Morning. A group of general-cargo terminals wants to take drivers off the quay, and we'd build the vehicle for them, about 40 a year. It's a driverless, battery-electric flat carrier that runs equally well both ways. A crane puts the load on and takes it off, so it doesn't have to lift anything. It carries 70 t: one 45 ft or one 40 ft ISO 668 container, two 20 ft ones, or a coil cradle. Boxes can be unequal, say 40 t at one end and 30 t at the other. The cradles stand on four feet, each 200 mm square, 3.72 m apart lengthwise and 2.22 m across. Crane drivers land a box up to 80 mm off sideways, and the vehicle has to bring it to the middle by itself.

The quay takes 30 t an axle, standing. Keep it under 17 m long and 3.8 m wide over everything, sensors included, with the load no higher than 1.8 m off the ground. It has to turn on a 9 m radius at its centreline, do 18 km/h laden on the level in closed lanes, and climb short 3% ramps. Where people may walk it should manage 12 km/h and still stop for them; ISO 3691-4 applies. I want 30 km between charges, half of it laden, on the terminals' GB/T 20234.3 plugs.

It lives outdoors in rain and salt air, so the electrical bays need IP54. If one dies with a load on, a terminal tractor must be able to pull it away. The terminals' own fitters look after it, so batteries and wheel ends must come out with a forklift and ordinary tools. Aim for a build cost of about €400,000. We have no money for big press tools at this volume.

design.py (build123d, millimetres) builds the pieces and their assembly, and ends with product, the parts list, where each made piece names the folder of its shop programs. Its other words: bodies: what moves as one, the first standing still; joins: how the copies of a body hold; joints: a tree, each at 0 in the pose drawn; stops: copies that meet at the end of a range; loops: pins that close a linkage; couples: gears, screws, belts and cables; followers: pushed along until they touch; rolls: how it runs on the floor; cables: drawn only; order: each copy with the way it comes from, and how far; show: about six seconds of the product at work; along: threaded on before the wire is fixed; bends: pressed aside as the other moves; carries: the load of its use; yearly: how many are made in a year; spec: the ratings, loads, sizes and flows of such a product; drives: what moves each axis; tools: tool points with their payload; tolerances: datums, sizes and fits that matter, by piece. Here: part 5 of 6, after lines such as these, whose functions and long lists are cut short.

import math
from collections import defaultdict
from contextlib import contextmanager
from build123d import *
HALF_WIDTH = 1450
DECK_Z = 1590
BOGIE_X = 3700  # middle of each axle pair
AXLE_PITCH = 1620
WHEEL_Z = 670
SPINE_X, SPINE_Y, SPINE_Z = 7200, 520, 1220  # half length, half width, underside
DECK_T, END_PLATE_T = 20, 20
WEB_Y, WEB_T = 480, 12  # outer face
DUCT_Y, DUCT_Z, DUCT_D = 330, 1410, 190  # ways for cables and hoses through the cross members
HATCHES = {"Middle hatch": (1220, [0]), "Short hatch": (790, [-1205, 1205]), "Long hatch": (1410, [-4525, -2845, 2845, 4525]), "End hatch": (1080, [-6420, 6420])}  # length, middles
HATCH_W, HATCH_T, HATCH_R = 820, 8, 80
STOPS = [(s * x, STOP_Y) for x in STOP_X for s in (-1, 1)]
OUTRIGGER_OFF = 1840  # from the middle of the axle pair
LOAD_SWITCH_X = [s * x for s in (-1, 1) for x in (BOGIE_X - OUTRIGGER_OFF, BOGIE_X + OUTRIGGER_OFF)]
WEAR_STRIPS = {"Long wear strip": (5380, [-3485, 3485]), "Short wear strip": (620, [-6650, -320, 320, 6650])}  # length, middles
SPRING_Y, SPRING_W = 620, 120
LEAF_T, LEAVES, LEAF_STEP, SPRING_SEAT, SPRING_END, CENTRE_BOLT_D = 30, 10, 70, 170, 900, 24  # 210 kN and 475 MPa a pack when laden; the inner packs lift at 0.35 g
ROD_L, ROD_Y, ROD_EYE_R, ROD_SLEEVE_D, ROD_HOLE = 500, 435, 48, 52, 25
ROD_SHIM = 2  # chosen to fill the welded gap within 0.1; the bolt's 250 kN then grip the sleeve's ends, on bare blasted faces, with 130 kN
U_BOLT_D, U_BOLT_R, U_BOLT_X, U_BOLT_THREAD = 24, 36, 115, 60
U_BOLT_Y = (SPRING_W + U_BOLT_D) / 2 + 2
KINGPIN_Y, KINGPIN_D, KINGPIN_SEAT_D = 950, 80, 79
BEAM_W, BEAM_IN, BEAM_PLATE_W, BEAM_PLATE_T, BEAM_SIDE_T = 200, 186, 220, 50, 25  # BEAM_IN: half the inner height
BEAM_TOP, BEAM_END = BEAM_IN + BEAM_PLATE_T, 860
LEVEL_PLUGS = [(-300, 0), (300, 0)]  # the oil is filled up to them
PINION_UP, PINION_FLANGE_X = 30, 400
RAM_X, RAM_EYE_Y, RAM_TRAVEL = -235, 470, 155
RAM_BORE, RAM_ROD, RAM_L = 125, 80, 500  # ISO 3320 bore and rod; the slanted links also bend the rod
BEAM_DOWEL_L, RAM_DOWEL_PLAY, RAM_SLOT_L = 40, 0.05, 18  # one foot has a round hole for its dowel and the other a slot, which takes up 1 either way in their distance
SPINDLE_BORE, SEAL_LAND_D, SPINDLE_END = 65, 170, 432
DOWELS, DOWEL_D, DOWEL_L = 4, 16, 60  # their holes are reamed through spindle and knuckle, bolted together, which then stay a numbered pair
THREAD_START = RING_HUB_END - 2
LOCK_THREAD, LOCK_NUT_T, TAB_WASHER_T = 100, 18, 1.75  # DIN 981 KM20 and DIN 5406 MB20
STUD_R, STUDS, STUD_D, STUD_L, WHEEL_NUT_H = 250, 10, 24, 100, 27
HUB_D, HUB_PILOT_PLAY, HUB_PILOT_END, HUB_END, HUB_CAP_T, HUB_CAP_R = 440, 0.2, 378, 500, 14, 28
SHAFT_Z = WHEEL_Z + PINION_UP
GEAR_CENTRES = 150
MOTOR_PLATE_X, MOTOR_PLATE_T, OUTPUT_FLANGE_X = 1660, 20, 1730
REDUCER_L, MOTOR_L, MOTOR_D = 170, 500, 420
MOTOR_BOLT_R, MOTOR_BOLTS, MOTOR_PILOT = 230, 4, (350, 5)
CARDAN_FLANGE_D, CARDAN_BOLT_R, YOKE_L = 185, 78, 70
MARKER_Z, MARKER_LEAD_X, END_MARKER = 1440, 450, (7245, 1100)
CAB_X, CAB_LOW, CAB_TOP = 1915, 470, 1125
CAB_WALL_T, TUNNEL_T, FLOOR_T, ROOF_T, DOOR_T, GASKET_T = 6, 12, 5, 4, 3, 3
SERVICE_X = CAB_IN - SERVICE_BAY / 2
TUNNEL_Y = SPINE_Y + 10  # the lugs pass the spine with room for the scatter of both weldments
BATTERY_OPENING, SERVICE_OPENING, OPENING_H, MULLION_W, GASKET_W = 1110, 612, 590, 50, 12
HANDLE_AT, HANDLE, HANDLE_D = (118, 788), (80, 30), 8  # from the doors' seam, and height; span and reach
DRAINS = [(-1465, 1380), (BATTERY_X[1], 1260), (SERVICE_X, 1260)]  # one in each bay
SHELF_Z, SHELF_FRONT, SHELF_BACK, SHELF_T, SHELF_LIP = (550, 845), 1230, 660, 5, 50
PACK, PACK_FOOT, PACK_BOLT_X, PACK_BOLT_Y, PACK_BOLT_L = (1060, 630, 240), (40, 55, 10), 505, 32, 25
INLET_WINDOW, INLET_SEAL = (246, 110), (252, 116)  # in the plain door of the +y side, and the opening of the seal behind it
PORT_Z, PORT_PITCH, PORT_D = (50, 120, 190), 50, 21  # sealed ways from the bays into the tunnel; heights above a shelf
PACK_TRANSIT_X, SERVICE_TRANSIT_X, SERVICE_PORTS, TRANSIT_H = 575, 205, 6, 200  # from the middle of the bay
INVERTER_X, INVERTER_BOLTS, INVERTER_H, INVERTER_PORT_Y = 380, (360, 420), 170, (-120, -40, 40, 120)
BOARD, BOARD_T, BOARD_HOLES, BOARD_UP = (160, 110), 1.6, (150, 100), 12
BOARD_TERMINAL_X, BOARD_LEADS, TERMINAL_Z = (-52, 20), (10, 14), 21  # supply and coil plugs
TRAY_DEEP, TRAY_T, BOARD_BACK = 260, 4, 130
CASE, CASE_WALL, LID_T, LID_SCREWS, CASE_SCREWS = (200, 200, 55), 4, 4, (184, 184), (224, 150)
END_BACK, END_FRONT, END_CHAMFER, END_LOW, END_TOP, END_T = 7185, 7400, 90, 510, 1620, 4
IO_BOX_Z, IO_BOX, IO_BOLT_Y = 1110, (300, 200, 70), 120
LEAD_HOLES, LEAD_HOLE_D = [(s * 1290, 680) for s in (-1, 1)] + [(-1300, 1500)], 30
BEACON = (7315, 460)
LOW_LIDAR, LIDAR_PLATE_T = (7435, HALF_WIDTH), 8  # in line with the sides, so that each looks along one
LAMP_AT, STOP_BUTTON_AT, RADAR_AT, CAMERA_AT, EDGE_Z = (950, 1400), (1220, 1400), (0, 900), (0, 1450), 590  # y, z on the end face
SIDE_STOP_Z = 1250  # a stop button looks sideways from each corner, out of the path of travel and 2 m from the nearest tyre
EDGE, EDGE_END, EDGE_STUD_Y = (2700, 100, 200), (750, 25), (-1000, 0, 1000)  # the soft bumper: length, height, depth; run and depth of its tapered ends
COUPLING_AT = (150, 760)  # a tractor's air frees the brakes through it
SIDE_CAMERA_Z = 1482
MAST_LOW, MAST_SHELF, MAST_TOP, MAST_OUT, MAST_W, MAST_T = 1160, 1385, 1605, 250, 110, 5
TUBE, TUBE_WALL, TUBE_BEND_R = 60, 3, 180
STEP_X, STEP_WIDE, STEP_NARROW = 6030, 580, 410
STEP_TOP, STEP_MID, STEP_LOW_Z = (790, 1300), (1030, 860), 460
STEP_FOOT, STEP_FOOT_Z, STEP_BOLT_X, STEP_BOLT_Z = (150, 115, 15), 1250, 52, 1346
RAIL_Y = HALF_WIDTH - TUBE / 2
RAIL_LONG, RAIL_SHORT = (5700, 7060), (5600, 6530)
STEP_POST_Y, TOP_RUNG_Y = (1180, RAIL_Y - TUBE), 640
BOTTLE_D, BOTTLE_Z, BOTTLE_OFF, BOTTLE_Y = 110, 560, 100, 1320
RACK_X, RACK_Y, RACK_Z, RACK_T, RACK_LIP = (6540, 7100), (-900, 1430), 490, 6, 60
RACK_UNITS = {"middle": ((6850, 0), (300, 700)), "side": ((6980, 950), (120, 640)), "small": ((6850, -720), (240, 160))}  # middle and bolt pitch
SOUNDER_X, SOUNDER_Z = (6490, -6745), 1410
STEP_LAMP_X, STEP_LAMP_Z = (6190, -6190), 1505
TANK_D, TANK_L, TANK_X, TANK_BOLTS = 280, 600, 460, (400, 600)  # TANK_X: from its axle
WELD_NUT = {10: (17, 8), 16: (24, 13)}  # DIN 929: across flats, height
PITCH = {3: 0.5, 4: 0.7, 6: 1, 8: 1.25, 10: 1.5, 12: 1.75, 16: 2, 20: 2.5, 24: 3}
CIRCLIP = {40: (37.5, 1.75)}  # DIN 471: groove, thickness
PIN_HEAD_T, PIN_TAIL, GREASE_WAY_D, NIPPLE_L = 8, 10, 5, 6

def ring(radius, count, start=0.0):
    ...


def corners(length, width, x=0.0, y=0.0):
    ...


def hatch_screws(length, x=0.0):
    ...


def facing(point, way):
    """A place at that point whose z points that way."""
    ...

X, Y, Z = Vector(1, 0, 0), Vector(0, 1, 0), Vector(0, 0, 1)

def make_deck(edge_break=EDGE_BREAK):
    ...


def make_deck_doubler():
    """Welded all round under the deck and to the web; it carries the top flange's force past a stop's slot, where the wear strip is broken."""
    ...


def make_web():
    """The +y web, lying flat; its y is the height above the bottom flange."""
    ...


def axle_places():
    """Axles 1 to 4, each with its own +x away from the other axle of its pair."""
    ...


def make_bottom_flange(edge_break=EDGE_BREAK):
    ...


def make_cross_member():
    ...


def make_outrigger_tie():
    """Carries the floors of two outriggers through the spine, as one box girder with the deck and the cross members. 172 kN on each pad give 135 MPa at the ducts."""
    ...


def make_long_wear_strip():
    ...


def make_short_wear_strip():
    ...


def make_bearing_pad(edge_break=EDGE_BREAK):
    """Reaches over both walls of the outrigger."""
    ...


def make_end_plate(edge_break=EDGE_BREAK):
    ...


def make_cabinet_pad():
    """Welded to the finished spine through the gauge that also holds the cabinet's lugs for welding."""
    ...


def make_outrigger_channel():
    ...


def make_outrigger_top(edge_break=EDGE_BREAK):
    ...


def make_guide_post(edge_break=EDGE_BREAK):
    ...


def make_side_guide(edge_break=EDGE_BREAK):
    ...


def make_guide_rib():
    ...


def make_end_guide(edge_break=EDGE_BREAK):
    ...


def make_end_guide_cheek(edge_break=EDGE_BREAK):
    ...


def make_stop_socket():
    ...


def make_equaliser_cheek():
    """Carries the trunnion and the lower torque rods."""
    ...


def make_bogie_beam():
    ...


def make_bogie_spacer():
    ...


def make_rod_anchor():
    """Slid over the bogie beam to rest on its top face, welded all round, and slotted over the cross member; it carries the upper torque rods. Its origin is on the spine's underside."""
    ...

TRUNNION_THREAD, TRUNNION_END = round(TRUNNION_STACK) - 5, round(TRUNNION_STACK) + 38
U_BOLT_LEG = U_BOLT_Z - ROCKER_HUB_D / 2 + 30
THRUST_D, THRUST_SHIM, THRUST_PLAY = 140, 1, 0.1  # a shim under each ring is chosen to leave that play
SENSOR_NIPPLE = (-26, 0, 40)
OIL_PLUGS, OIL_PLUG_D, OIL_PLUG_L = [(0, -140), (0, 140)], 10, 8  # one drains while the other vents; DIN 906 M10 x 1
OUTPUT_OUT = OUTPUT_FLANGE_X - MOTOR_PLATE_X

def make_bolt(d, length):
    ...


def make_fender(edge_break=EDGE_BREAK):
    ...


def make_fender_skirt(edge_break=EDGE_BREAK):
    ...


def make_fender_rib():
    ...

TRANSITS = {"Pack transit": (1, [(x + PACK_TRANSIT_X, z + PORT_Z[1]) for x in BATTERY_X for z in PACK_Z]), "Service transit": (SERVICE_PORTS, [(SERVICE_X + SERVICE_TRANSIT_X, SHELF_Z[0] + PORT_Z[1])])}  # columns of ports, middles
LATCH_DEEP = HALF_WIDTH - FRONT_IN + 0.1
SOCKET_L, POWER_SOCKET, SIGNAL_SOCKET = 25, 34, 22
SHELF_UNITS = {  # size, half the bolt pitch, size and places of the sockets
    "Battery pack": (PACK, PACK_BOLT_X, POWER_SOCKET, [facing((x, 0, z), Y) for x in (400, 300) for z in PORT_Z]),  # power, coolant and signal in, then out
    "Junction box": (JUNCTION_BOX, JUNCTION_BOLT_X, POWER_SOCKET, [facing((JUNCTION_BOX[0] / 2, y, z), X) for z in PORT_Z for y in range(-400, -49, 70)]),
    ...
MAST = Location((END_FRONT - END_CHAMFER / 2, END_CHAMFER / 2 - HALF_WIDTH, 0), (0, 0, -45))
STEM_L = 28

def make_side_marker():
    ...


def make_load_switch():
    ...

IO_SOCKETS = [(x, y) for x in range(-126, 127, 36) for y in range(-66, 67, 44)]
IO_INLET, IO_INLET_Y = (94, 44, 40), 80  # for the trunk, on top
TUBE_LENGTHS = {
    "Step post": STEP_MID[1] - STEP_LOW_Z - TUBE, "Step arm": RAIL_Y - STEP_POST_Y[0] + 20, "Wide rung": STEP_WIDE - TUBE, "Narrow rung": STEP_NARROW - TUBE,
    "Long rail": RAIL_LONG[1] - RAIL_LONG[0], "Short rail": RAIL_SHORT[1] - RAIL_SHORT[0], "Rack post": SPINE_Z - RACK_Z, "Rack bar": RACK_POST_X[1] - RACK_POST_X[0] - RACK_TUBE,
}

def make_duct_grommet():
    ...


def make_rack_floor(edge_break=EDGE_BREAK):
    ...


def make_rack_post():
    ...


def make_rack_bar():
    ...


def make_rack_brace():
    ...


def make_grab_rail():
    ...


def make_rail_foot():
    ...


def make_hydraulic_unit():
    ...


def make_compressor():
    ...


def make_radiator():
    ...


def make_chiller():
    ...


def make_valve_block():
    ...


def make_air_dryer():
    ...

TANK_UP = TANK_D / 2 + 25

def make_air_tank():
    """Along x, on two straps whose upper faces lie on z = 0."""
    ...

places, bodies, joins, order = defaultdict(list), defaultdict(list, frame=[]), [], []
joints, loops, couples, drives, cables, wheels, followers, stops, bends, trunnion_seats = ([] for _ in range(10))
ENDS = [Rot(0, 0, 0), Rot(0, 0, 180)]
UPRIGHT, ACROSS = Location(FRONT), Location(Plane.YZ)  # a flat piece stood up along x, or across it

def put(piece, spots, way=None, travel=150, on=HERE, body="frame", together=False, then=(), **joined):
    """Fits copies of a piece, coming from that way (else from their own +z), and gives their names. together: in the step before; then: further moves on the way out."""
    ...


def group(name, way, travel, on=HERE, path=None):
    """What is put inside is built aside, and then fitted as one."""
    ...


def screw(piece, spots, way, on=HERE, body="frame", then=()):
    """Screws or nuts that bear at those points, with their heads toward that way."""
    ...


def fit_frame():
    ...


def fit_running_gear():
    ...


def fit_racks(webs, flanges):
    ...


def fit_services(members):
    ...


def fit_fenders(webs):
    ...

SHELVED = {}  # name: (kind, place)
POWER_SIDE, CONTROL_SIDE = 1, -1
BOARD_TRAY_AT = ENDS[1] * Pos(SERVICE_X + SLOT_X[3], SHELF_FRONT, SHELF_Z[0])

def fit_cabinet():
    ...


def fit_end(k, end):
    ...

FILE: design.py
def fit_steps(k, end, s, width, span, kind):
    """A step frame on the +y side, toward the end s."""
    xs, rails = [s * STEP_X, s * (STEP_X + width)], []
    arm_y = RAIL_Y - TUBE / 2 - TUBE_LENGTHS["Step arm"] / 2
    with group(f"steps {k}", Y, 1100, end, path=[X * -40, Y * 1100] if s > 0 else None):
        sides = []
        for x in xs:
            stringer = put("Stringer", Pos(x, 0, 0), Y, 50, end)
            put("Step foot", Pos(x, WEB_Y + STEP_FOOT[2], 0) * UPRIGHT, -Y, 50, end, weld=stringer)
            posts = put("Step post", [Pos(x, y, (STEP_MID[1] + STEP_LOW_Z) / 2) for y in STEP_POST_Y], -Z, 50, end, weld=stringer)
            arm = put("Step arm", facing((x, arm_y, STEP_LOW_Z), Y), -Z, 50, end, weld=posts)
            sides.append((stringer, stringer, arm))
        for pair, (y, z) in zip(zip(*sides), ((TOP_RUNG_Y, STEP_TOP[1]), (STEP_POST_Y[0], STEP_MID[1]), (STEP_POST_Y[0], STEP_LOW_Z))):
            put(f"{kind[0]} rung", facing((sum(xs) / 2, y, z), X), Z, 70, end, weld=pair)
        for pair, z in zip(list(zip(*sides))[1:], (STEP_MID[1], STEP_LOW_Z)):
            rails.append((put(f"{kind[1]} rail", facing((s * sum(span) / 2, RAIL_Y, z), X), Y, 50, end, weld=pair), z))
        clip_at = Location((xs[1] + s * BOTTLE_OFF, BOTTLE_Y, BOTTLE_Z), (0, 0, 90 - 90 * s))
        clip = put("Bottle clip", clip_at, X * s, 50, end, weld=posts[1])
        for rail, z in rails:
            put("Tube plug", [facing((s * x, RAIL_Y, z), X * s * a) for x, a in zip(span, (-1, 1))], None, 30, end, press=rail)
        for x, (_, _, arm) in zip(xs, sides):
            put("Tube plug", facing((x, arm_y - TUBE_LENGTHS["Step arm"] / 2, STEP_LOW_Z), -Y), None, 30, end, press=arm)
        put("Extinguisher", clip_at, Z, 230, end, clamp=clip)
    screw("Bolt M12x30", [(x + a * STEP_BOLT_X, WEB_Y + STEP_FOOT[2], STEP_BOLT_Z) for x in xs for a in (-1, 1)], Y, end)


def fit_hatches(deck):
    for piece, (length, middles) in HATCHES.items():
        put(piece, [Pos(x, 0, DECK_Z) for x in middles], Z, 50)
        screw("Countersunk screw M8x25", [(a, b, DECK_Z + HATCH_T) for x in middles for a, b in hatch_screws(length, x)], Z)
    for end in ENDS:
        put("Load stop", [Pos(x, y, DECK_Z) * ACROSS for x, y in STOPS], Z, 250, end, rests=deck)


deck, webs, flanges, members = fit_frame()
fit_racks(webs, flanges)
fit_services(members)
fit_fenders(webs)
fit_cabinet()
fit_running_gear()
for k, end in enumerate(ENDS, 1):
    fit_end(k, end)
    fit_steps(2 * k - 1, end, 1, STEP_NARROW, RAIL_SHORT, ("Narrow", "Short"))
    fit_steps(2 * k, end, -1, STEP_WIDE, RAIL_LONG, ("Wide", "Long"))
    put("Sounder", [facing((x, WEB_Y, SOUNDER_Z), Y) for x in SOUNDER_X], None, 100, end)
    put("Step lamp", [facing((x, WEB_Y, STEP_LAMP_Z), Y) for x in STEP_LAMP_X], None, 100, end)
fit_hatches(deck)


# ---------------------------------------------------------------- cables and hoses
# 618 V rail: two strings of four fused packs, 456 Ah, 500 A for 30 s, through the junction box's contactors and fuses to both inverters
#   (250 A each; an inverter gives its motor 250 A, 500 A peak, and reads its resolver), the hydraulic unit (25 A, 42 A peak), the chiller (13 A),
#   the compressor (7 A) and the converter (4 A); it is charged through the inlets (250 A in all). It floats, watched by the insulation monitor.
#   Every pole or phase of 250 A is a screened core of its own, 70 mm2 and 18 across. Each orange plug has an interlock loop, an auxiliary's cable has a CAN pair,
#   and the screens bond each unit's case to the frame at the junction box.
# Charging: beside DC+ and DC-, the inlets have an earth core of 25 mm2 and a screened signal lead (S+ and S-, CC1, CC2, A+ and A-, and the contacts' thermistors, for each inlet) to the junction box.
#   A+ wakes its battery management, which holds the GB/T 27930 dialogue with the charger and closes the charging contactors; the pins are dead until then.
#   While CC2 finds a plug, it keeps the inverters' contactors open and tells the safety controller, which keeps the spring brakes on.
# 24 V rail: three single cores of 25 mm2 put the buffer batteries in series (fuse 80 A) across the converter (75 A): its plus to the plus of the second, that one's minus to the plus of the first,
#   and the first's minus back to the converter. From the converter's load outlet, which lies across the same two terminals, two-core cable runs through the vehicle controller's fused outputs
#   to the computer (11 A) and the safety controller (47 A); the computer feeds the router and the inertial unit.
# Two safe outputs of the safety controller feed the valve board (5 A: eight coils of 1.2 A, four at a time) and the manifold's isolating valve (1.2 A).
# One trunk (24 V 25 A on 2 x 6 mm2, Ethernet, CAN, two safe channels) runs from it to the 40 A inlet of each end's junction block. This feeds the lidars, cameras, radar, lamps,
#   beacon, horns and markers (9 A), two brake modulators, and by an L-coded socket the air dryer or the radiator (15 A); it reads the angle sensors and load switches,
#   and on its safe inputs the corner lidars' two outputs, the stop buttons and the bumper edge.
# Radio: a twin coaxial lead (satellite, 5G) runs from each antenna to the router, and a single one from the front antenna to the safety controller's remote stop receiver.
# Air: compressor, dryer and four-circuit valve, with a line of its own to each axle's tank. The modulator on the tank applies that axle's service brakes, under anti-lock control
#   by the wheel speed sensors, and holds its parking springs off; dead, it lets the springs apply, unless a tractor feeds the release line through a coupling at either end.
# Anything in a corner lidar's protective field, a stop button (two on each end, two on each side), a bumper edge, the remote stop, or a steering angle that leaves its set value makes the safety controller
#   cut both inverters' torque, open the contactors of inverters and hydraulic unit, apply the brakes, and switch off the valve board and the isolating valve, which dumps the accumulator;
#   the cylinders' load-holding valves then keep the wheels where they stand.
# The safety controller switches the protective fields by the wheels' speeds and angles, so that they cover the swept width and reach 0.5 m past the stop: laden, that takes 5.9 m from 15 km/h
#   (0.3 s, then 1.9 m/s2). It allows more speed only in lanes that are closed to people (ISO 3691-4), and a creep of 0.3 m/s where a field is muted under a crane.
# Ties to the grommets and to weld studs every 400, and the clamps at both ends of each loop, aren't drawn
POWER, SIGNAL, OIL, AIR, COOLANT = "#f26a1b rubber", "black rubber", "#1c1c1c rubber", "#2458a8 plastic", "#39424a rubber"
PLUS, EARTH = "#c8232c rubber", "#8fb82a rubber"
BEND = 3.5  # diameters
CORE_D, THIN_CORE_D = 18, 11
PACK_LINES = ((CORE_D, POWER), (20, COOLANT), (7, SIGNAL))
GALLERY_Y, GALLERY_Z, GALLERY_STEP = 335, 1095, 20  # the ways along the tunnel's walls
BOW_RISE = 0.75  # a free bow's crown, as a share of the way from its chord to its corner
DROP_Y = 205  # between the air tanks and the bottom flanges
DUCT_LANES = {s: iter(sorted((Vector(0, s * DUCT_Y + a, DUCT_Z + b) for a in range(-56, 57, 28) for b in range(-56, 57, 28)), key=lambda lane: (lane.Z, abs(lane.Y)))) for s in (-1, 1)}
GALLERY_LANES = {s: iter(range(40)) for s in (-1, 1)}


def lay(d, finish, *spots):
    """Straight runs with round bends. A spot is a point of the frame, or (body, point); at ("slack", point) the cable hangs free in a bow."""
    spots = [spot if isinstance(spot, tuple) else ("frame", spot) for spot in spots]
    spots = [spot for spot, before in zip(spots, [None] + spots) if not before or (spot[1] - before[1]).length > 1]
    runs = [b - a for (_, a), (_, b) in zip(spots, spots[1:])]
    ways = [run.normalized() for run in runs]
    through = [(*spots[0], ways[0])]
    for (body, corner), k in zip(spots[1:-1], range(len(runs))):
        leg = BEND * d * math.tan(math.radians(ways[k].get_angle(ways[k + 1])) / 2)
        if body == "slack":
            (holder, start), (_, end) = spots[k], spots[k + 2]
            through.append((holder, corner * BOW_RISE + (start + end) / 2 * (1 - BOW_RISE), (end - start).normalized()))
        elif leg > 0.5:
            through += [(body, corner - ways[k] * leg, ways[k]), (body, corner + ways[k + 1] * leg, ways[k + 1])]
    through.append((*spots[-1], ways[-1]))
    cables.append({"d": d, "finish": finish, "through": [[body, [round(v, 1) for v in spot], [round(v, 4) + 0.0 for v in way]] for body, spot, way in through]})


def at(on, x, y, z):
    return (on * Pos(x, y, z)).position


def socket(name, k):
    kind, on = SHELVED[name]
    return at(on * SHELF_UNITS[kind][3][k], 0, 0, SOCKET_L)


def side_of(spot):
    return 1 if spot.Y > 0 else -1


def in_plane(spot, y):
    return Vector(spot.X, side_of(spot) * y, spot.Z)


def bow(a, b, y):
    """Between two points on one side, out to the plane y and back."""
    return [a, in_plane(a, y), in_plane(b, y), b]


def from_pack(pack, k):
    """From a socket on a pack's front, and along its side to the transit."""
    on, start = SHELVED[pack][1], socket(pack, k)
    return bow(start, at(on, PACK_TRANSIT_X, TUNNEL_Y - SHELF_FRONT, PORT_Z[k % 3]), SHELF_FRONT + 145)


def service_port(side, k):
    row, column = divmod(k, SERVICE_PORTS)
    return Vector(side * (SERVICE_X + SERVICE_TRANSIT_X + (column - (SERVICE_PORTS - 1) / 2) * PORT_PITCH), side * TUNNEL_Y, SHELF_Z[0] + PORT_Z[row])


def from_junction(k):
    """From a socket on the junction box's side to the transit."""
    start, end = socket("junction", k), service_port(POWER_SIDE, k)
    return [start, Vector(end.X, start.Y, start.Z), end]


def from_controls(start, k):
    """From the back of a unit on the lower shelf to the transit."""
    end = service_port(CONTROL_SIDE, k)
    return [start, in_plane(start, 840), in_plane(end, 600), end]


def gallery(way, x, y):
    """On from a transit: along the tunnel's wall to x, and across to y."""
    start = way[-1]
    s = side_of(start)
    k = next(GALLERY_LANES[s])
    wall, z = s * (GALLERY_Y + k % 4 * GALLERY_STEP), GALLERY_Z - k // 2 * GALLERY_STEP - k % 2 * GALLERY_STEP / 2
    return [*way, Vector(start.X, wall, start.Z), Vector(start.X + math.copysign(160, x - start.X), wall, z), Vector(x, wall, z), Vector(x, y, z)]


def crossing(d, finish, a, b, x):
    """Between transits on the two sides, across the tunnel at x."""
    lay(d, finish, *gallery(a, x, 0)[:-1], *gallery(b, x, 0)[-2::-1])


def to_spine(way, x, s):
    """On from a transit, up through the tunnel's roof at x into the duct on side s; gives the spots and the lane."""
    lane, y = next(DUCT_LANES[s]), 40 * side_of(way[-1])
    return gallery(way, x, y) + [Vector(x, y, lane.Z), lane + X * x], lane


def down_to_rack(lane, x, y, z):
    """Out of a duct, and down between the bottom flanges."""
    return [lane + X * (x - math.copysign(300, x)), Vector(x, y, lane.Z), Vector(x, y, z)]


def wire_batteries():
    for k in (1, 2):
        first, second, third, last = (("pack", k, a, b) for a, b in ((0, 0), (0, 1), (1, 1), (1, 0)))
        for n, (d, finish) in enumerate(PACK_LINES):
            for this, following in ((first, second), (third, last)):
                lay(d, finish, *bow(socket(this, 3 + n), socket(following, n), SHELF_FRONT + 100))
            out, back = from_pack(second, 3 + n), from_pack(third, n)
            lay(d, finish, *out, *bow(out[-1], back[-1], 440), *back[::-1])
    first, last = {k: ("pack", k, 0, 0) for k in (1, 2)}, {k: ("pack", k, 1, 0) for k in (1, 2)}
    for n, x in ((1, 0), (2, -30)):
        crossing(*PACK_LINES[n], from_pack(last[2], 3 + n), from_pack(last[1], 3 + n), x)
    crossing(CORE_D, POWER, from_pack(first[2], 0), from_junction(0), 390)
    crossing(CORE_D, POWER, from_pack(last[2], 3), from_junction(1), 860)
    for pack, pole, end in ((first[1], 0, from_junction(2)), (last[1], 3, from_junction(3)), (first[1], 2, from_junction(12))):
        way = gallery(from_pack(pack, pole), end[-1].X, 0)[:-1]
        lay(*PACK_LINES[pole % 3], *way, in_plane(end[-1], abs(way[-1].Y)), *end[::-1])
    upstairs = [(12, POWER, "converter", 2), (CORE_D, POWER, "inlets", 0), (CORE_D, POWER, "inlets", 1), (THIN_CORE_D, EARTH, "inlets", 2), (12, SIGNAL, "inlets", 3)]
    for n, (d, finish, *unit) in enumerate(upstairs, 13):
        start, end = socket("junction", n), socket(*unit)
        lay(d, finish, start, *bow(Vector(end.X, start.Y, start.Z), end, SHELF_BACK - 35))


def wire_buffers():
    on = SHELVED["buffer 2"][1]
    for battery, pole, finish, x, out in (("buffer 2", 1, PLUS, 160, 85), ("buffer 1", 0, SIGNAL, 195, 125)):
        gap = at(on, x, -SHELF_LIP, PORT_Z[2])  # between the batteries and the converter
        lay(THIN_CORE_D, finish, *bow(socket(battery, pole), gap, SHELF_FRONT + out), *bow(gap, socket("converter", pole), SHELF_BACK + out - 55))
    lay(THIN_CORE_D, SIGNAL, *bow(socket("buffer 1", 1), socket("buffer 2", 0), SHELF_FRONT + 85))
    crossing(16, SIGNAL, bow(socket("converter", 3), service_port(POWER_SIDE, 16), 602), from_controls(socket("vehicle", 11), 6), 40)

def wire_controls():
    for d, a, b, y in ((14, ("vehicle", 4), ("safety", 0), 850), (10, ("vehicle", 6), ("computer", 0), 620), (7, ("computer", 2), ("router", 0), 720), (7, ("computer", 1), ("inertial", 0), 690), (7, ("router", 1), ("safety", 6), 640)):
        lay(d, SIGNAL, *bow(socket(*a), socket(*b), y))
    crossing(8, SIGNAL, from_controls(socket("safety", 1), 1), from_junction(11), -60)
    lay(BOARD_LEADS[0], SIGNAL, *bow(socket("safety", 5), board_terminal(0), 860))


def board_terminal(k):
    return at(BOARD_TRAY_AT, BOARD_TERMINAL_X[k], -BOARD_BACK - BOARD[1] / 2 + 5, TRAY_T + TERMINAL_Z)


def inverter_port(end, x, k):
    return at(end, INVERTER_X + x, INVERTER_PORT_Y[k], CAB_LOW + INVERTER_H + SOCKET_L)


def wire_motors():
    back, axis_z = MOTOR_PLATE_X - REDUCER_L - MOTOR_L, SHAFT_Z + GEAR_CENTRES
    for k, end in enumerate(ENDS):
        phases = [(CORE_D, POWER, inverter_port(end, 130, n), 55, -240, 60 * (n - 1)) for n in range(3)]
        for d, finish, port, x, y, z in (*phases, (8, SIGNAL, inverter_port(end, 130, 3), 0, 0, 0), (20, COOLANT, inverter_port(end, 0, 3), 40, 110, 90)):  # then the resolver and the jacket
            lay(d, finish, port, Vector(port.X, port.Y, axis_z + z), at(end, back - 200, y, axis_z + z), at(end, back + x, y, axis_z + z))
        for n, (d, finish, way) in enumerate(((CORE_D, POWER, from_junction(4 + 2 * k)), (CORE_D, POWER, from_junction(5 + 2 * k)), (8, SIGNAL, from_controls(socket("safety", 3 + k), 3 + k)))):
            inlet = inverter_port(end, -130, n)
            lay(d, finish, *gallery(way, inlet.X, inlet.Y), inlet)
    lay(20, COOLANT, *(at(end, back + 40, 0, axis_z - 140) for end in ENDS))


def rack_port(end, kind, x, y, z):
    a, b = RACK_UNITS[kind][0]
    return at(end, a + x, b + y, RACK_Z + z)


def wire_racks():
    front, rear = ENDS
    for d, n, x, top in ((12, 8, 130, rack_port(front, "middle", 0, -60, 380)), (16, 9, -130, rack_port(rear, "middle", 0, -200, 555))):
        way, lane = to_spine(from_junction(n), x, -1)
        lay(d, POWER, *way, *down_to_rack(lane, *top))
    coolers = [(14, POWER, from_junction(10), front, 550, 2), (20, COOLANT, from_pack(("pack", 1, 0, 0), 1), front, 290, 0), (20, COOLANT, from_pack(("pack", 2, 0, 0), 1), front, 200, 1),
               (20, COOLANT, [inverter_port(front, 0, 0)], rear, -570, 0), (20, COOLANT, [inverter_port(rear, 0, 0)], rear, -200, 1)]
    for d, finish, way, end, x, n in coolers:
        port, s = rack_port(end, "side", (-5, 25, 10)[n], -340, (585, 585, 625)[n]), side_of(at(end, 0, 1, 0))
        if end is rear:
            lane, z = next(DUCT_LANES[s]), 780 + 40 * n
            way += [Vector(way[0].X, way[0].Y, z), Vector(x, 0, z), Vector(x, 0, lane.Z), lane + X * x]
        else:
            way, lane = to_spine(way, x, s)
        lay(d, finish, *way, *down_to_rack(lane, port.X, s * (DROP_Y - 30 * n), port.Z), port)
    for d, start, k, x, dx in ((BOARD_LEADS[1], board_terminal(1), 5, -500, -40), (7, socket("safety", 10), 10, -470, -100)):  # the coils, and the isolating valve
        top, z = rack_port(rear, "small", dx, 25, 315), RACK_Z + 660
        way, lane = to_spine(from_controls(start, k), x, 1)
        lay(d, SIGNAL, *way, *down_to_rack(lane, top.X, DROP_Y, z), Vector(top.X, top.Y, z), top)
    for x, y, z in ((0, -270, 130), (-100, 10, 170)):  # pressure and return
        lay(25, OIL, rack_port(rear, "middle", x, y, z), rack_port(rear, "small", x - 10 * (x == 0), 100, z))


def tank_port(axle, x, side):
    return Vector(at(axle, TANK_X, 0, 0).X + x, side * TANK_D / 2, SPINE_Z + TANK_UP)


def to_tank(lane, port):
    return [lane + X * port.X, port]


def pipe_air():
    front, axles = ENDS[0], axle_places()
    head, dryer = rack_port(front, "middle", -80, 270, 555), rack_port(front, "small", 0, 0, 365)
    lay(14, AIR, head, head + Z * 85, Vector(dryer.X, dryer.Y, head.Z + 85), dryer)
    for n, axle in enumerate(axles):
        lane, outlet, z = next(DUCT_LANES[-1]), rack_port(front, "small", -125 + 25 * n, 0, 175), RACK_Z + 685
        lay(14, AIR, *to_tank(lane, tank_port(axle, 150, -1))[::-1], *down_to_rack(lane, outlet.X, -DROP_Y, z), Vector(outlet.X, outlet.Y, z), outlet)
    lane = next(DUCT_LANES[-1])  # the release line
    for this, following in zip(axles, axles[1:]):
        lay(10, AIR, *to_tank(lane, tank_port(this, 190, -1))[::-1], *to_tank(lane, tank_port(following, -190, -1)))
    for end, port in zip(ENDS, (tank_port(axles[-1], 190, -1), tank_port(axles[0], -190, -1))):
        coupling, riser = at(end, END_FRONT - STEM_L, *COUPLING_AT), at(end, SPINE_X - 20, *COUPLING_AT)
        lay(10, AIR, *to_tank(lane, port)[::-1], *down_to_rack(lane, *riser), coupling)


def wire_axles():
    for n, axle in enumerate(axle_places(), 1):
        beam = lambda *spot: (f"axle {n}", at(axle, *spot))
        for k, (side, s) in enumerate((("a", 1), ("b", -1))):
            tank_z, y = SPINE_Z + TANK_UP - WHEEL_Z, s * DROP_Y
            knuckle = lambda x, dy, z: (f"knuckle {n}{side}", at(axle, x, s * (KINGPIN_Y + dy), z))
            for m, (d, finish, x, dy, z) in enumerate(((6, SIGNAL, 187, 5, 35), (14, AIR, 280, 5, 72), (14, AIR, 350, 5, 72)), -1):  # speed sensor, service brake, parking spring
                top, run = TANK_X + 60 * m, 250 + 20 * m
                lay(d, finish, at(axle, top, s * TANK_D / 2, tank_z), at(axle, top, y, tank_z), at(axle, top, y, 450), ("slack", at(axle, top + 150, y, 260)), beam(run, y, 120), beam(run, s * 570, 120),
                    ("slack", at(axle, run + 80, s * 600, 520)), knuckle(x, dy, 170), knuckle(x, dy, z))
            port = rack_port(ENDS[1], "small", -140, 50 * (n - 1) - 75, 110 + 80 * k)
            drop = at(axle, RAM_X, y, 0)
            lane, x = next(DUCT_LANES[side_of(drop)]), port.X + 130 + 30 * (n - 1)
            rise = side_of(drop) * (DROP_Y - 40 * k)
            lay(18, OIL, port, Vector(x, port.Y, port.Z), Vector(x, rise, port.Z), *down_to_rack(lane, x, rise, port.Z)[1::-1], lane + X * (drop.X - 250), Vector(drop.X, drop.Y, lane.Z),
                at(axle, RAM_X, y, 480), ("slack", at(axle, RAM_X - 260, y, 330)), beam(RAM_X, y, 170), beam(RAM_X, y, 80))


def wire_antennas():
    feeds = [(8, end, bow(socket("router", 2 + k), service_port(CONTROL_SIDE, 12 + k), 600), -4) for k, end in enumerate(ENDS)] + [(6, ENDS[0], from_controls(socket("safety", 9), 9), 4)]
    for n, (d, end, way, off) in enumerate(feeds):
        way, lane = to_spine(way, 420 + 25 * n, 1)
        foot = Vector(at(end, BEACON[0], 0, 0).X, BEACON[1] + off, END_TOP - STEM_L)
        x, z = at(end, SPINE_X - 90, 0, 0).X, SPINE_Z - 30 + 2 * off
        lay(d, SIGNAL, *way, *down_to_rack(lane, x, DROP_Y + 3 * off, z), Vector(x, foot.Y, z), Vector(foot.X, foot.Y, z), foot)


def wire_end(k, end):
    face, sockets = END_FRONT - END_T - IO_BOX[2] - 12, iter(sorted(IO_SOCKETS))
    here = lambda *spot: at(end, *spot)
    leads = []  # the side that it goes to, its diameter, and its way from the block's back to the device

    def outward(y, *way):
        leads.append((y, 6, lambda x, a, z: [here(x, a, z), here(x, math.copysign(SPINE_Y + 40, y), z), here(x, y, way[0][2]), *(here(*spot) for spot in way)]))

    def inward(d, lane, way):
        local = at(end, *lane)
        leads.append((local.Y, d, lambda x, a, z: [here(x, a, z), here(x, a, lane.Z), lane + here(x - 350, 0, 0), *way]))

    stem_x = END_FRONT - STEM_L
    for s in (-1, 1):
        outward(s * LAMP_AT[0], (stem_x, s * LAMP_AT[0], LAMP_AT[1]))
        outward(s * STOP_BUTTON_AT[0], (END_FRONT - 45, s * STOP_BUTTON_AT[0], STOP_BUTTON_AT[1]))
        outward(s * 1330, (END_MARKER[0], s * 1330, END_MARKER[1]), (END_MARKER[0], s * (HALF_WIDTH - STEM_L), END_MARKER[1]))
        outward(s * 1310, (END_MARKER[0], s * 1310, SIDE_STOP_Z), (END_MARKER[0], s * (HALF_WIDTH - 45), SIDE_STOP_Z))
        y, z = LEAD_HOLES[s > 0]
        outward(y, (END_FRONT + 55, y, z), (LOW_LIDAR[0], s * LOW_LIDAR[1], z - 60), (LOW_LIDAR[0], s * LOW_LIDAR[1], END_LOW - LIDAR_PLATE_T + STEM_L))
        leads.append((s * BEACON[1], 6, lambda x, a, z, y=s * BEACON[1]: [here(x, a, z), here(x, y, z), here(BEACON[0], y, z), here(BEACON[0], y, END_TOP - STEM_L)]))
    outward(1330, (END_MARKER[0], 1330, SIDE_CAMERA_Z), (END_MARKER[0], HALF_WIDTH - STEM_L, SIDE_CAMERA_Z))
    y, z = LEAD_HOLES[2]
    for a, r, height in ((6, 60, MAST_SHELF + 28), (-6, 52, MAST_SHELF - 40)):
        outward(y, (END_FRONT + 60, y, z + a), at(MAST, MAST_OUT, 130, height), at(MAST, MAST_OUT, r, height))
    for y, z in (RADAR_AT, CAMERA_AT, (0, EDGE_Z)):
        leads.append((0, 6, lambda x, a, b, y=y, z=z: [here(x + 120, a, b), here(x + 120, y, z), here(stem_x, y, z)]))
    if k == 1:
        outward(RACK_UNITS["small"][0][1], (RACK_UNITS["small"][0][0] + 140, RACK_UNITS["small"][0][1], RACK_Z + 100))  # the dryer's heater and pressure sensor
    else:
        outward(RACK_UNITS["side"][0][1] - 325, (RACK_UNITS["side"][0][0] + 80, RACK_UNITS["side"][0][1] - 325, RACK_Z + 400))  # fan
    for x, z in [(x, SOUNDER_Z) for x in SOUNDER_X] + [(x, STEP_LAMP_Z) for x in STEP_LAMP_X]:
        way = [here(abs(x), math.copysign(y, x), z) for y in (150, WEB_Y - STEM_L)]
        leads.append((math.copysign(100, x), 6, lambda x, a, z, way=way: [here(x, a, z), here(x, a, way[0].Z), *way]))
    for s, turn in zip((1, -1), ENDS):
        axle = end * Pos(BOGIE_X, 0, 0) * turn * Pos(AXLE_PITCH / 2, 0, 0)
        n = 1 + sum(other.position.X < axle.position.X - 1 for other in axle_places())
        hole, duct, sensor_z = MARKER_LEAD_X - AXLE_PITCH / 2, side_of(at(axle, 0, 1, 0)), WHEEL_Z + BEAM_TOP + 24
        marker = [at(axle, hole - 6, 620, MARKER_Z), at(axle, hole - 6, 1250, MARKER_Z + 30), at(axle, -AXLE_PITCH / 2, 1360, MARKER_Z), at(axle, -AXLE_PITCH / 2, HALF_WIDTH - STEM_L, MARKER_Z)]
        sensor = [at(axle, hole + 6, 545, MARKER_Z), at(axle, 200, 545, MARKER_Z), at(axle, 200, 545, SPINE_Z), ("slack", at(axle, 480, 600, 1080)),
                  *((f"axle {n}", at(axle, x, y, sensor_z)) for x, y in ((170, 790), (0, 790), (0, KINGPIN_Y - 56)))]
        for way, off in ((marker, -6), (sensor, 6)):
            lane, entry = next(DUCT_LANES[duct]), at(axle, hole + off, WEB_Y - 60, MARKER_Z)
            inward(7, lane, [lane + X * (entry.X + math.copysign(100, entry.X)), entry, *way])
        lane, x = next(DUCT_LANES[duct]), here(BOGIE_X + s * OUTRIGGER_OFF, 0, 0).X
        inward(6, lane, [lane + X * x, Vector(x, 0, lane.Z), Vector(x, 0, DECK_Z - 70)])
        lane = next(DUCT_LANES[duct])
        inward(7, lane, to_tank(lane, tank_port(axle, -150, duct)))  # brake modulator
    way, lane = to_spine(from_controls(socket("safety", 6 + k), 6 + k), here(340, 0, 0).X, 1)
    inlet = here(END_FRONT - END_T - IO_BOX[2] / 2, IO_INLET_Y, IO_BOX_Z + IO_BOX[1] / 2 + IO_INLET[2])
    lay(16, SIGNAL, *way, lane + here(SPINE_X - 500, 0, 0), here(SPINE_X - 100, IO_INLET_Y, DUCT_Z), Vector(inlet.X, inlet.Y, DUCT_Z), inlet)
    for n, (_, d, way) in enumerate(sorted(leads, key=lambda lead: lead[0])):
        y, z = next(sockets)
        lay(d, SIGNAL, here(face, y, IO_BOX_Z + z), *way(7120 + n % 6 * 9, y, IO_BOX_Z + z))


wire_batteries()
wire_buffers()
wire_controls()
wire_motors()
wire_racks()
pipe_air()
wire_axles()
wire_antennas()
for k, end in enumerate(ENDS, 1):
    wire_end(k, end)


# ---------------------------------------------------------------- what the pieces are
S355, S235, CRMO = "structural steel S355", "mild steel S235", "alloy steel 42CrMo4"
BLACK, BLUE, YELLOW, WHITE, PALE, DARK = "#22262b paint", "#0a7fd0 paint", "#e59a14 paint", "#f0f0ee paint", "#dfe3e8 paint", "#2b3336 paint"
MADE = {
    (S355, BLACK): ["Deck", "Deck doubler", "Web", "Bottom flange", "Cross member", "End plate", "Cabinet pad", "Stop socket", "Outrigger channel", "Outrigger top", "Guide post", "Guide rib", "End guide cheek",
                    "Outrigger tie", "Bearing pad", *WEAR_STRIPS, "Bogie beam", "Bogie spacer", "Rod anchor", "Equaliser cheek", "Equaliser plate", "Equaliser hub", "Spring seat", "Spring pad", "Spring saddle",
                    "Axle plate", "Axle side", "Drive axle side", "Carrier side", "Axle end", "Rod tower", "Tower web", "Rod lug", "Bump plate", "Slipper cheek", "Steering link", "Drive steering link", "Kingpin cap",
                    "Tunnel wall", "Motor plate", "Tow eye", "End mount", "Step foot"],
    (S355, BLUE): ["Stringer"],
    (S355, "zinc steel"): ["Trunnion washer"],
    (S355, "blackened steel"): ["Spindle spacer"],
    ("wear steel 450 HB", BLACK): ["Slipper block"],
    (S235, BLACK): ["Rack post", "Rack bar", "Rack brace", "Rack floor", "Belly plate", "Bumper beam", "Beam cap", "Lidar plate", "End bottom", "Pack runner", "Service shelf", "Keeper tube"],
    (S355, YELLOW): ["Side guide", "End guide", "Load stop"],
    ("cast iron", DARK): ["Hub cap"],
    ("aluminium 5052-H32", PALE): list(HATCHES),
    ("cast steel", BLACK): ["Knuckle", "Drive knuckle"],
    ("ductile iron", BLACK): ["Wheel hub"],
    (CRMO, "blackened steel"): ["Kingpin", "Spindle"],
    (CRMO, "chrome"): ["Equaliser pin", "Link pin"],
    (CRMO, "zinc steel"): ["U-bolt"],
    ("sintered bronze", "bronze"): ["Thrust ring"],
    (S235, BLUE): ["Fender", "Fender skirt", "Fender rib", "Flap foot", "Mud flap", "Flap cheek", "Wheel guard", "Guard cheek", "Cabinet end", "Divider", "Cabinet floor", "Battery roof", "Service roof", "Tunnel roof",
                   "Door frame", "Battery panel", "Door", "Charging door", "Latch door", "Door strip", "Door rib", "Panel rib", "Tapped block", "Panel spacer", "End panel", "End top", *list(TUBE_LENGTHS)[:6]],
    (S235, WHITE): ["Lidar arm", "Lidar gusset", "Lidar hood", "Grab rail", "Rail foot"],
    (S235, "zinc steel"): ["Board tray"],
    ("FR4", "green plastic"): ["Valve board"],
}


def thread(d, start, end, male=False, pitch=None):
    return {"male": male, "d": d, "pitch": pitch or PITCH[d], "from": list(start), "to": list(end)}


def tapped(d, spots, z0, z1):
    return [thread(d, (x, y, z0), (x, y, z1)) for x, y in spots]


def unit(name, kg, finish=BLACK, material="steel", threads=None):
    return {"bought": name, "material": material, "finish": finish, "grams": round(kg * 1000), **({"threads": threads} if threads else {})}


AXLE_GEARS = "steer-drive axle gearbox set 12.6:1: hypoid differential 3:1, constant-velocity shafts, planetary hubs 4.2:1, 25 kNm"
REDUCER = "helical reducer 2:1, 1000 Nm input, with its sliding cardan shaft, cross-serrated flanges 185"  # reducer and shaft are two units that come as a set
MOTOR = "permanent-magnet traction motor 618 V 120 kW, 600 Nm rated, 1000 Nm peak, water cooled, IP67, with resolver"
RAM = f"through-rod hydraulic steering cylinder {RAM_BORE}/{RAM_ROD} x {2 * RAM_TRAVEL}, 160 bar, with load-holding valves"
BEARING, BIG_BEARING = "taper roller bearing 33024, 120 x 180 x 48", "taper roller bearing 33028, 140 x 210 x 56"
BRAKE = "wedge drum brake 420 x 130, 15 kNm, self-adjusting, with a combined service and spring chamber and a wheel speed sensor"
WHEEL = "radial port tyre 14.00R24, load index 196 A5 (12.5 t at 25 km/h, 13.6 t at 20, 16.2 t at 10), 10 bar, on a multi-piece rim 10.00-24 of the same rating"
SPRING = f"bogie leaf spring pack, {LEAVES} leaves {SPRING_W} x {LEAF_T}, 360 kN"
STEEL = "ground steel"
HINGE, LATCH = "torque hinge 18 x 80, 4 Nm, with a stop at 100 degrees, screw-on post and weld-on flag", "quarter-turn cam latch, square drive 8, with detent spring, ramped cam and escutcheon"
JUNCTION = "high-voltage junction box 750 V 500 A, IP67, with battery management, GB/T 27930 charge control, main and charging contactors, precharge, insulation monitor and two fused service disconnects"
INLETS = "twin DC charging inlet GB/T 20234.3, 750 V, 250 A in all, in a housing with two tethered sealing caps, IP67 capped and IP55 plugged"
LIDAR = "32-line lidar, 360 degrees, 150 m, 24 V 15 W, Ethernet"
CASE_SET = "die-cast enclosure 200 x 200 x 59, IP67, with flanges, gasketed lid and two cable glands"
ORANGE, ALUMINIUM = "#f26a1b plastic", "aluminium"


def stem_thread(d=16):
    return [thread(d, (0, 0, 0), (0, 0, -STEM_L), True)]


def base_threads(kind):
    return tapped(12, corners(*RACK_UNITS[kind][1]), 0, 22)


PLUG_THREADS = [thread(OIL_PLUG_D, (x, y, HUB_END), (x, y, HUB_END - HUB_CAP_T), pitch=1) for x, y in OIL_PLUGS]
BOUGHT = {
    "Leaf spring": unit(SPRING, 140, material="spring steel"),
    "Leaf spring tail": unit(SPRING, 110, material="spring steel"),
    "Torque rod": unit(f"torque rod, {ROD_L} between centres, with rubber bushes for M24, 150 kN", 14),
    "Rod shim": unit(f"steel shim {ROD_HOLE} x {ROD_SLEEVE_D + 8} x {ROD_SHIM}, from a set graded in tenths", 0.037, "blackened steel"),
    "Bolt M24x180": unit("hexagon bolt with a plain shank ISO 4014 M24 x 180, class 10.9", 0.75, "blackened steel", threads=[thread(24, (0, 0, -120), (0, 0, -180), True)]),
    "Bump stop": unit("rubber bump stop 104 x 110, stud M16", 1.4, "black rubber", "rubber NR", [thread(16, (0, 0, 0), (0, 0, 22), True)]),
    "Trunnion bush": unit("dry-running PTFE-lined flanged bronze bush 120 x 125 x 100", 1.1, "bronze", "phosphor bronze"),
    "Pivot bush": unit("wrapped bronze bush with grease pockets 80 x 85 x 40", 0.23, "bronze", "phosphor bronze"),
    "Kingpin shim": unit(f"steel shim {KINGPIN_SEAT_D + 0.5} x {THRUST_D} x {THRUST_SHIM}, from a set graded in tenths", 0.08, STEEL),
    "Arm bush": unit("wrapped bronze bush with grease pockets 40 x 44 x 50", 0.11, "bronze", "phosphor bronze"),
    "Spindle bush": unit("PTFE-lined bronze bush 60 x 65 x 40", 0.17, "bronze", "phosphor bronze"),
    "Shaft bush": unit("bronze bush with oil grooves 60 x 70 x 40", 0.36, "bronze", "phosphor bronze"),
    "Stub washer": unit("PTFE-lined bronze thrust washer 60 x 108 x 3", 0.16, "bronze", "phosphor bronze"),
    "Hub seal": unit("cassette hub seal 170 x 210 x 15, with a pole ring for the speed sensor", 0.45, "black rubber", "rubber NBR"),
    "Shaft seal": unit("rotary shaft seal 60 x 80 x 10", 0.04, "black rubber", "rubber NBR"),
    "Spindle plug": unit("rubber-covered sealing cap 80 x 10", 0.05, "black rubber", "rubber NBR"),
    "Spindle dowel": {"bought": f"ISO2338 {DOWEL_D}x{DOWEL_L}"},
    "Beam dowel": {"bought": f"ISO2338 {DOWEL_D}x{BEAM_DOWEL_L}"},
    "Grease nipple": unit("grease nipple DIN 71412 A M6", 0.004, "stainless steel", "stainless steel 304", [thread(6, (0, 0, 0), (0, 0, -NIPPLE_L), True)]),
    "Inner bearing cone": unit(BIG_BEARING, 4.5, STEEL, "bearing steel 100Cr6"),
    "Inner bearing cup": unit(BIG_BEARING, 2.1, STEEL, "bearing steel 100Cr6"),
    "Bearing cone": unit(BEARING, 2.9, STEEL, "bearing steel 100Cr6"),
    "Bearing cup": unit(BEARING, 1.3, STEEL, "bearing steel 100Cr6"),
    "Lock nut": unit("slotted bearing nut DIN 981 KM20, M100 x 2", 0.7, "blackened steel", threads=[thread(LOCK_THREAD, (0, 0, 0), (0, 0, LOCK_NUT_T), pitch=2)]),
    "Tab washer": unit("tab washer DIN 5406 MB20", 0.065, "blackened steel"),
    "Brake": unit(BRAKE, 42),
    "Brake chamber": unit(BRAKE, 9),
    "Brake drum": unit("brake drum 420 x 145, 10 holes on 500", 44, DARK, "cast iron"),
    "Wheel stud": unit(f"knurled wheel stud M24 x {STUD_L}, class 10.9", 0.43, "blackened steel", threads=[thread(24, (0, 0, -50), (0, 0, -STUD_L), True)]),
    "Wheel nut": unit("wheel nut M24 with a captive collar, class 10", 0.2, "blackened steel", threads=[thread(24, (0, 0, 0), (0, 0, WHEEL_NUT_H))]),
    "Rim": unit(WHEEL, 79, DARK),
    "Tyre": unit(WHEEL, 180, "#25292b rubber", "rubber NR"),
    "Steering cylinder": unit(RAM, 38),
    "Steering rod": unit(RAM, 40, "chrome"),
    "Angle sensor": unit("two-channel absolute angle sensor, CANopen Safety, 24 V, flange 150", 1.3, "grey plastic", "aluminium", tapped(6, [SENSOR_NIPPLE[:2]], SENSOR_NIPPLE[2], SENSOR_NIPPLE[2] - 10)),
    "Sensor magnet": unit("diametric sensor magnet 40 x 3", 0.028, "nickel", "neodymium"),
    "Differential carrier": unit(AXLE_GEARS, 58, material="ductile iron"),
    "Differential cover": unit("pressed steel differential cover with gasket, breather, and fill and drain plugs", 9.6),
    "Crown wheel": unit(AXLE_GEARS, 28, STEEL),
    "Drive pinion": unit(AXLE_GEARS, 11.6, STEEL, threads=tapped(12, ring(CARDAN_BOLT_R, 4, 45), PINION_FLANGE_X, PINION_FLANGE_X - 18)),
    "Half shaft": unit(AXLE_GEARS, 21.7, STEEL),
    "Stub shaft": unit(AXLE_GEARS, 13.1, STEEL),
    "Joint boot": unit(AXLE_GEARS, 0.2, "black rubber", "rubber CR"),
    "Sun gear": unit(AXLE_GEARS, 2.4, STEEL),
    "Ring gear": unit(AXLE_GEARS, 26, STEEL),
    "Planet carrier": unit(AXLE_GEARS, 52, DARK, "ductile iron", PLUG_THREADS),
    "Oil plug": unit("screw plug DIN 906 M10 x 1", 0.004, DARK, threads=[thread(OIL_PLUG_D, (0, 0, 0), (0, 0, -OIL_PLUG_L), True, 1)]),
    "Flange yoke": unit(REDUCER, 2.8),
    "Cardan cross": unit(REDUCER, 1.1, STEEL),
    "Cardan tube": unit(REDUCER, 9),
    "Slip yoke": unit(REDUCER, 7.5),
    "Reducer case": unit(REDUCER, 42, "aluminium", "aluminium", tapped(16, [(x, GEAR_CENTRES + y) for x, y in ring(MOTOR_BOLT_R, MOTOR_BOLTS, 45)], -REDUCER_L, 25 - REDUCER_L)),
    "Reducer pinion": unit(REDUCER, 6.6, STEEL),
    "Reducer output": unit(REDUCER, 24, STEEL, threads=tapped(12, ring(CARDAN_BOLT_R, 4, 45), OUTPUT_OUT, OUTPUT_OUT - 18)),
    "Motor stator": unit(MOTOR, 150, "aluminium", "aluminium, electrical steel and copper"),
    "Motor rotor": unit(MOTOR, 75, STEEL),
    **{f"Circlip {d}": unit(f"shaft circlip DIN 471 {d} x {t}", d * d * t / 450000, "blackened steel", "spring steel") | {"flexible": True} for d, (groove, t) in CIRCLIP.items()},
    "Battery pack": unit("lithium iron phosphate pack 154 V 228 Ah 35 kWh, liquid cooled, IP67, with fuse, cell protection, thermistors, fork pockets and two steel pegs", 230, "#3a3f45 paint", "aluminium case, cells"),
    "Pack bolt": unit(f"hexagon flange bolt EN 1665 M10 x {PACK_BOLT_L}", 0.028, "blackened steel", threads=[thread(10, (0, 0, 0), (0, 0, -PACK_BOLT_L), True)]),
    "Junction box": unit(JUNCTION, 42),
    "Service disconnect": unit(JUNCTION, 0.9, ORANGE, "PA6-GF30 V0"),
    "Converter": unit("isolated DC/DC converter 618 V to 27.5 V, 2 kW, IP67, with battery terminals and a load outlet", 7, ALUMINIUM, ALUMINIUM),
    "Charging inlets": unit(INLETS, 8, material=ALUMINIUM),
    "Inlet cap": unit(INLETS, 0.07, "black rubber", "rubber EPDM"),
    "Buffer battery": unit("AGM battery 12 V 180 Ah in a carrier, with fuse 80 A", 52, "black plastic", "PP case, lead"),
    "Vehicle controller": unit("vehicle control unit 24 V, IP67, three CAN buses, fused outputs", 3, ALUMINIUM, ALUMINIUM),
    "Safety controller": unit("two-channel safety controller 24 V PL d, IP67, with remote stop receiver, two safe outputs 8 A and two fused 25 A trunk outputs on M23 sockets", 3.2, "#e8c21a paint", ALUMINIUM),
    "Driving computer": unit("fanless driving computer 24 V 250 W on shock isolators", 12, "#30343a paint", ALUMINIUM),
    "Router": unit("5G router with Ethernet switch and satellite receiver, 24 V 30 W", 2.4, ALUMINIUM, ALUMINIUM),
    "Inertial unit": unit("inertial navigation unit 24 V 8 W", 2, ALUMINIUM, ALUMINIUM),
    "Inverter": unit("traction inverter 750 V, 250 A rated, 500 A peak, water cooled, IP67, with safe torque off", 26, ALUMINIUM, ALUMINIUM),
    "Board case": unit(CASE_SET, 1.1, "grey paint", ALUMINIUM, tapped(3, corners(*BOARD_HOLES), BOARD_UP, BOARD_UP - 7) + tapped(4, corners(*LID_SCREWS), CASE[2], CASE[2] - 12)),
    "Board lid": unit(CASE_SET, 0.4, "grey paint", ALUMINIUM),
    "Cabinet mount": unit("flanged steel-sleeved elastic bush 25 x 80 x 60, 25 kN, 3 kN/mm", 1.1, "zinc steel"),
    "Mount shim": unit("peelable shim 25 x 44 x 4", 0.03, "stainless steel", "stainless steel 304"),
    "Fender shim": unit("peelable shim 11 x 30 x 4", 0.02, "stainless steel", "stainless steel 304"),
    **{piece: unit(f"push-in membrane cable entry plate, {3 * columns} ports to 20, IP66", 0.05 + 0.15 * columns, "black rubber", "rubber EPDM") for piece, (columns, _) in TRANSITS.items()},
    "Door gasket": unit(f"self-adhesive lip seal 12 x 4.5, 20 N/m, joined for an opening {SERVICE_OPENING} x {OPENING_H}", 0.06, "black rubber", "rubber EPDM"),
    "Panel gasket": unit(f"self-adhesive lip seal 12 x 4.5, 20 N/m, joined for an opening {BATTERY_OPENING} x {OPENING_H}", 0.085, "black rubber", "rubber EPDM"),
    "Inlet gasket": unit(f"self-adhesive lip seal 12 x 12, 40 N/m, joined for an opening {INLET_SEAL[0]} x {INLET_SEAL[1]}", 0.04, "black rubber", "rubber EPDM"),
    "Panel pin": unit("headed pin ISO 2341 A 10 x 16", 0.018, BLUE, S235),
    "Drain": unit("breather and drain M16 x 1.5, IP66", 0.07, "black plastic", "PA6", [thread(16, (0, 0, 0), (0, 0, -FLOOR_T), True, 1.5)]),
    "Vent": unit("filter vent with rain hood and gasket 250 x 250 x 40, IP55, 40 cm2 free", 0.9, "#7d8087 plastic", "ASA"),
    "Door handle": unit(f"weld-on bow handle, {HANDLE[0]} between centres", 0.05, BLUE, S235),
    "Hinge post": unit(HINGE, 0.11, "#12324a paint", S235),
    "Hinge flag": unit(HINGE, 0.13, "#12324a paint", S235),
    "Latch housing": unit(LATCH, 0.3, "stainless steel", "stainless steel 304", [thread(22, (0, 0, 0), (0, 0, 0.1 - LATCH_DEEP), True, 1.5)]),
    "Latch cam": unit(LATCH, 0.08, "blackened steel"),
    "Latch nut": unit("hex lock nut M22 x 1.5", 0.01, "zinc steel", threads=[thread(22, (0, 0, 0), (0, 0, -5), pitch=1.5)]),
    "Door pull": unit("snap-in closed flush pull with seal, for a cut-out 100 x 44", 0.02, "black plastic", "PA6"),
    "Hydraulic unit": unit("hydraulic power unit 618 V 15 kW (25 kW for a minute), 160 bar, 90 l/min, 60 l tank, with its inverter and relief valve", 175, threads=base_threads("middle")),
    "Valve block": unit("steering manifold with four proportional valves 24 V 1.2 A, an accumulator 4 l, and a monitored valve that isolates and dumps it when dead", 58, threads=base_threads("small")),
    "Compressor": unit("oil-free air compressor 618 V 4 kW, 10 bar, with its inverter", 95, threads=base_threads("middle")),
    "Air dryer": unit("air dryer with four-circuit protection valve, 24 V heater and pressure sensor", 16, threads=base_threads("small")),
    "Radiator": unit("radiator 20 kW with fan 24 V 250 W and coolant pump 100 W", 42, material=ALUMINIUM, threads=base_threads("side")),
    "Chiller": unit("battery chiller 618 V 8 kW with fan and coolant pump", 62, material=ALUMINIUM, threads=base_threads("side")),
    "Air tank": unit("air tank 33 l, 12 bar, EN 286-2, with straps and a 24 V two-channel anti-lock brake modulator with parking and release valves", 24),
    "Air coupling": unit("air coupling head ISO 1728 with check valve, M16", 0.3, ALUMINIUM, ALUMINIUM, stem_thread()),
    "Corner lidar": unit("safety lidar PL d, 270 degrees, switchable protective fields to 7 m, two safe outputs, 24 V 12 W", 1.4, "black plastic", ALUMINIUM, stem_thread()),
    "Mast lidar": unit(LIDAR, 1.5, WHITE, ALUMINIUM, stem_thread()),
    "Lidar window": unit(LIDAR, 0.2, "black plastic", "PC"),
    "Dome camera": unit("dome camera 24 V 5 W, Ethernet", 0.7, WHITE, ALUMINIUM),
    "Side camera": unit("side camera in a flat housing, 24 V 5 W, Ethernet", 0.8, WHITE, ALUMINIUM, stem_thread()),
    "End camera": unit("camera 24 V 5 W, Ethernet", 0.4, WHITE, ALUMINIUM, stem_thread()),
    "Radar": unit("77 GHz radar 24 V 7 W", 0.35, "black plastic", "PBT-GF30", stem_thread()),
    "End lamp": unit("LED head, tail and turn lamp 24 V 40 W", 0.9, "#f3efe2 plastic", "PC", stem_thread()),
    "Side marker": unit("LED side marker 24 V 1 W", 0.07, "#e0523c plastic", "PC", stem_thread(12)),
    "Step lamp": unit("LED step lamp 24 V 2 W", 0.08, "white plastic", "PC", stem_thread(12)),
    "Beacon": unit("amber LED beacon 24 V 12 W", 0.5, "#f08a3c plastic", "PC", stem_thread()),
    "Antenna": unit("combined satellite, 5G and UHF antenna with coaxial leads", 0.45, "white plastic", "ASA", stem_thread()),
    "Sounder": unit("warning horn 24 V 20 W", 0.4, "#d8d8d0 plastic", "ASA", stem_thread(12)),
    "Load switch": unit("ultrasonic load-presence switch M24 x 1.5, 24 V, flush, range 10 to 200, IP67", 0.14, "stainless steel", "stainless steel 304", [thread(24, (0, 0, 0), (0, 0, -70), True, 1.5)]),
    "Stop button": unit("emergency stop button 22 mm, 40 mm head, twist release, 2 NC", 0.06, "red plastic", "PA6", [thread(22, (0, 0, 0), (0, 0, -45), True, 1.5)]),
    "Contact edge": unit(f"pressure-sensitive foam bumper edge ISO 13856-3, {EDGE[0]} long, {EDGE[2]} deep, two channels", 11, "black rubber", "rubber EPDM on an aluminium rail", [thread(12, (y, 0, 0), (y, 0, -STEM_L), True) for y in EDGE_STUD_Y]),
    "Junction block": unit(f"sensor junction block 24 V 25 A with a hybrid inlet 40 A, {len(IO_SOCKETS)} M12 sockets (one L-coded 16 A), Ethernet and safe inputs, IP67", 2.6, "grey plastic", ALUMINIUM, tapped(10, [(s * IO_BOLT_Y, 0) for s in (-1, 1)], 0, 22)),
    "Grommet": unit("push-in cable grommet for a 30 hole", 0.004, "black rubber", "rubber EPDM"),
    "Duct grommet": unit("edge-protection ring for a 190 hole", 0.03, "black rubber", "rubber EPDM"),
    **{f"Weld nut M{d}": unit(f"hexagon weld nut DIN 929 M{d}", d ** 3 / 110000, threads=[thread(d, (0, 0, 0), (0, 0, high))]) for d, (flats, high) in WELD_NUT.items()},
    "Tube plug": unit("ribbed tube plug 60 x 60", 0.025, "#0a7fd0 plastic", "LDPE"),
    "Bottle clip": unit("weld-on extinguisher clip for a bottle of 110", 0.9, BLUE, S235),
    "Extinguisher": unit("powder extinguisher 2 kg", 3.6, "#c8232c paint"),
}
# Bolts from M10 up are of class 10.9. Every thread gets a locking and sealing compound, and the flat joints of hubs, caps and differentials a flange sealant
STANDARDS = {"Bolt": "ISO4017", "Nut": "ISO4032", "Cap screw": "ISO4762", "Countersunk screw": "ISO10642"}
THREADED = {
    "Hub cap": PLUG_THREADS,
    "U-bolt": [thread(24, (0, s * U_BOLT_Y, -U_BOLT_LEG), (0, s * U_BOLT_Y, U_BOLT_THREAD - U_BOLT_LEG), True) for s in (-1, 1)],
    "Deck": [thread(24, (x, 0, 0), (x, 0, DECK_T), pitch=1.5) for x in LOAD_SWITCH_X],
    "Carrier side": [thread(OIL_PLUG_D, (x, y, 0), (x, y, BEAM_SIDE_T), pitch=1) for x, y in LEVEL_PLUGS],
    "Cabinet floor": [thread(16, (x, y, 0), (x, y, FLOOR_T), pitch=1.5) for x, y in DRAINS],
    "Spindle": [thread(LOCK_THREAD, (0, 0, THREAD_START + 3), (0, 0, SPINDLE_END), True, 2)],
    "Equaliser pin": [thread(LOCK_THREAD, (0, 0, TRUNNION_THREAD + 5), (0, 0, TRUNNION_END), True, 2)],
}


def entry(piece):
    for (material, finish), names in MADE.items():
        if piece in names:
            return {"folder": piece.lower().replace(" ", "_").replace("-", "_"), "material": material, "finish": finish, **({"threads": THREADED[piece]} if piece in THREADED else {})}
    if piece in BOUGHT:
        return BOUGHT[piece]
    kind, size = piece.rsplit(" ", 1)
    return {"bought": f"{STANDARDS[kind]} {size}", "finish": "blackened steel"}

def copies(piece, shape):
    return [place * shape for place in places[piece]]


if __name__ == "__main__":
    assembly = Compound(children=[
        *copies("Deck", make_deck()),  # Deck
        *copies("Deck doubler", make_deck_doubler()),  # Deck doubler
        *copies("Web", make_web()),  # Web
        *copies("Stop socket", make_stop_socket()),  # Stop socket
        *copies("Cross member", make_cross_member()),  # Cross member
        *copies("Outrigger tie", make_outrigger_tie()),  # Outrigger tie
        *copies("Bottom flange", make_bottom_flange()),  # Bottom flange
        *copies("End plate", make_end_plate()),  # End plate
        *copies("Cabinet pad", make_cabinet_pad()),  # Cabinet pad
        *copies("Long wear strip", make_long_wear_strip()),  # Long wear strip
        *copies("Short wear strip", make_short_wear_strip()),  # Short wear strip
        *copies("Outrigger channel", make_outrigger_channel()),  # Outrigger channel
        *copies("Outrigger top", make_outrigger_top()),  # Outrigger top
        *copies("Bearing pad", make_bearing_pad()),  # Bearing pad
        *copies("Guide post", make_guide_post()),  # Guide post
        *copies("Guide rib", make_guide_rib()),  # Guide rib
        *copies("Side guide", make_side_guide()),  # Side guide
        *copies("End guide cheek", make_end_guide_cheek()),  # End guide cheek
        *copies("End guide", make_end_guide()),  # End guide
        *copies("Bogie beam", make_bogie_beam()),  # Bogie beam
        *copies("Rod anchor", make_rod_anchor()),  # Rod anchor
        *copies("Equaliser cheek", make_equaliser_cheek()),  # Equaliser cheek
        *copies("Bogie spacer", make_bogie_spacer()),  # Bogie spacer
        *copies("Rack post", make_rack_post()),  # Rack post
        *copies("Rack bar", make_rack_bar()),  # Rack bar
        *copies("Rack brace", make_rack_brace()),  # Rack brace
        *copies("Rack floor", make_rack_floor()),  # Rack floor
        *copies("Rail foot", make_rail_foot()),  # Rail foot
        *copies("Grab rail", make_grab_rail()),  # Grab rail
        *copies("Duct grommet", make_duct_grommet()),  # Duct grommet
        *copies("Compressor", make_compressor()),  # Compressor
        *copies("Bolt M12x25", make_bolt(12, 25)),  # Bolt M12x25
        *copies("Chiller", make_chiller()),  # Chiller
        *copies("Air dryer", make_air_dryer()),  # Air dryer
        *copies("Hydraulic unit", make_hydraulic_unit()),  # Hydraulic unit
        *copies("Radiator", make_radiator()),  # Radiator
        *copies("Valve block", make_valve_block()),  # Valve block
        *copies("Air tank", make_air_tank()),  # Air tank
        *copies("Bolt M12x30", make_bolt(12, 30)),  # Bolt M12x30
        *copies("Load switch", make_load_switch()),  # Load switch
        *copies("Fender", make_fender()),  # Fender
        *copies("Fender rib", make_fender_rib()),  # Fender rib
        *copies("Fender skirt", make_fender_skirt()),  # Fender skirt
        *copies("Side marker", make_side_marker()),  # Side marker
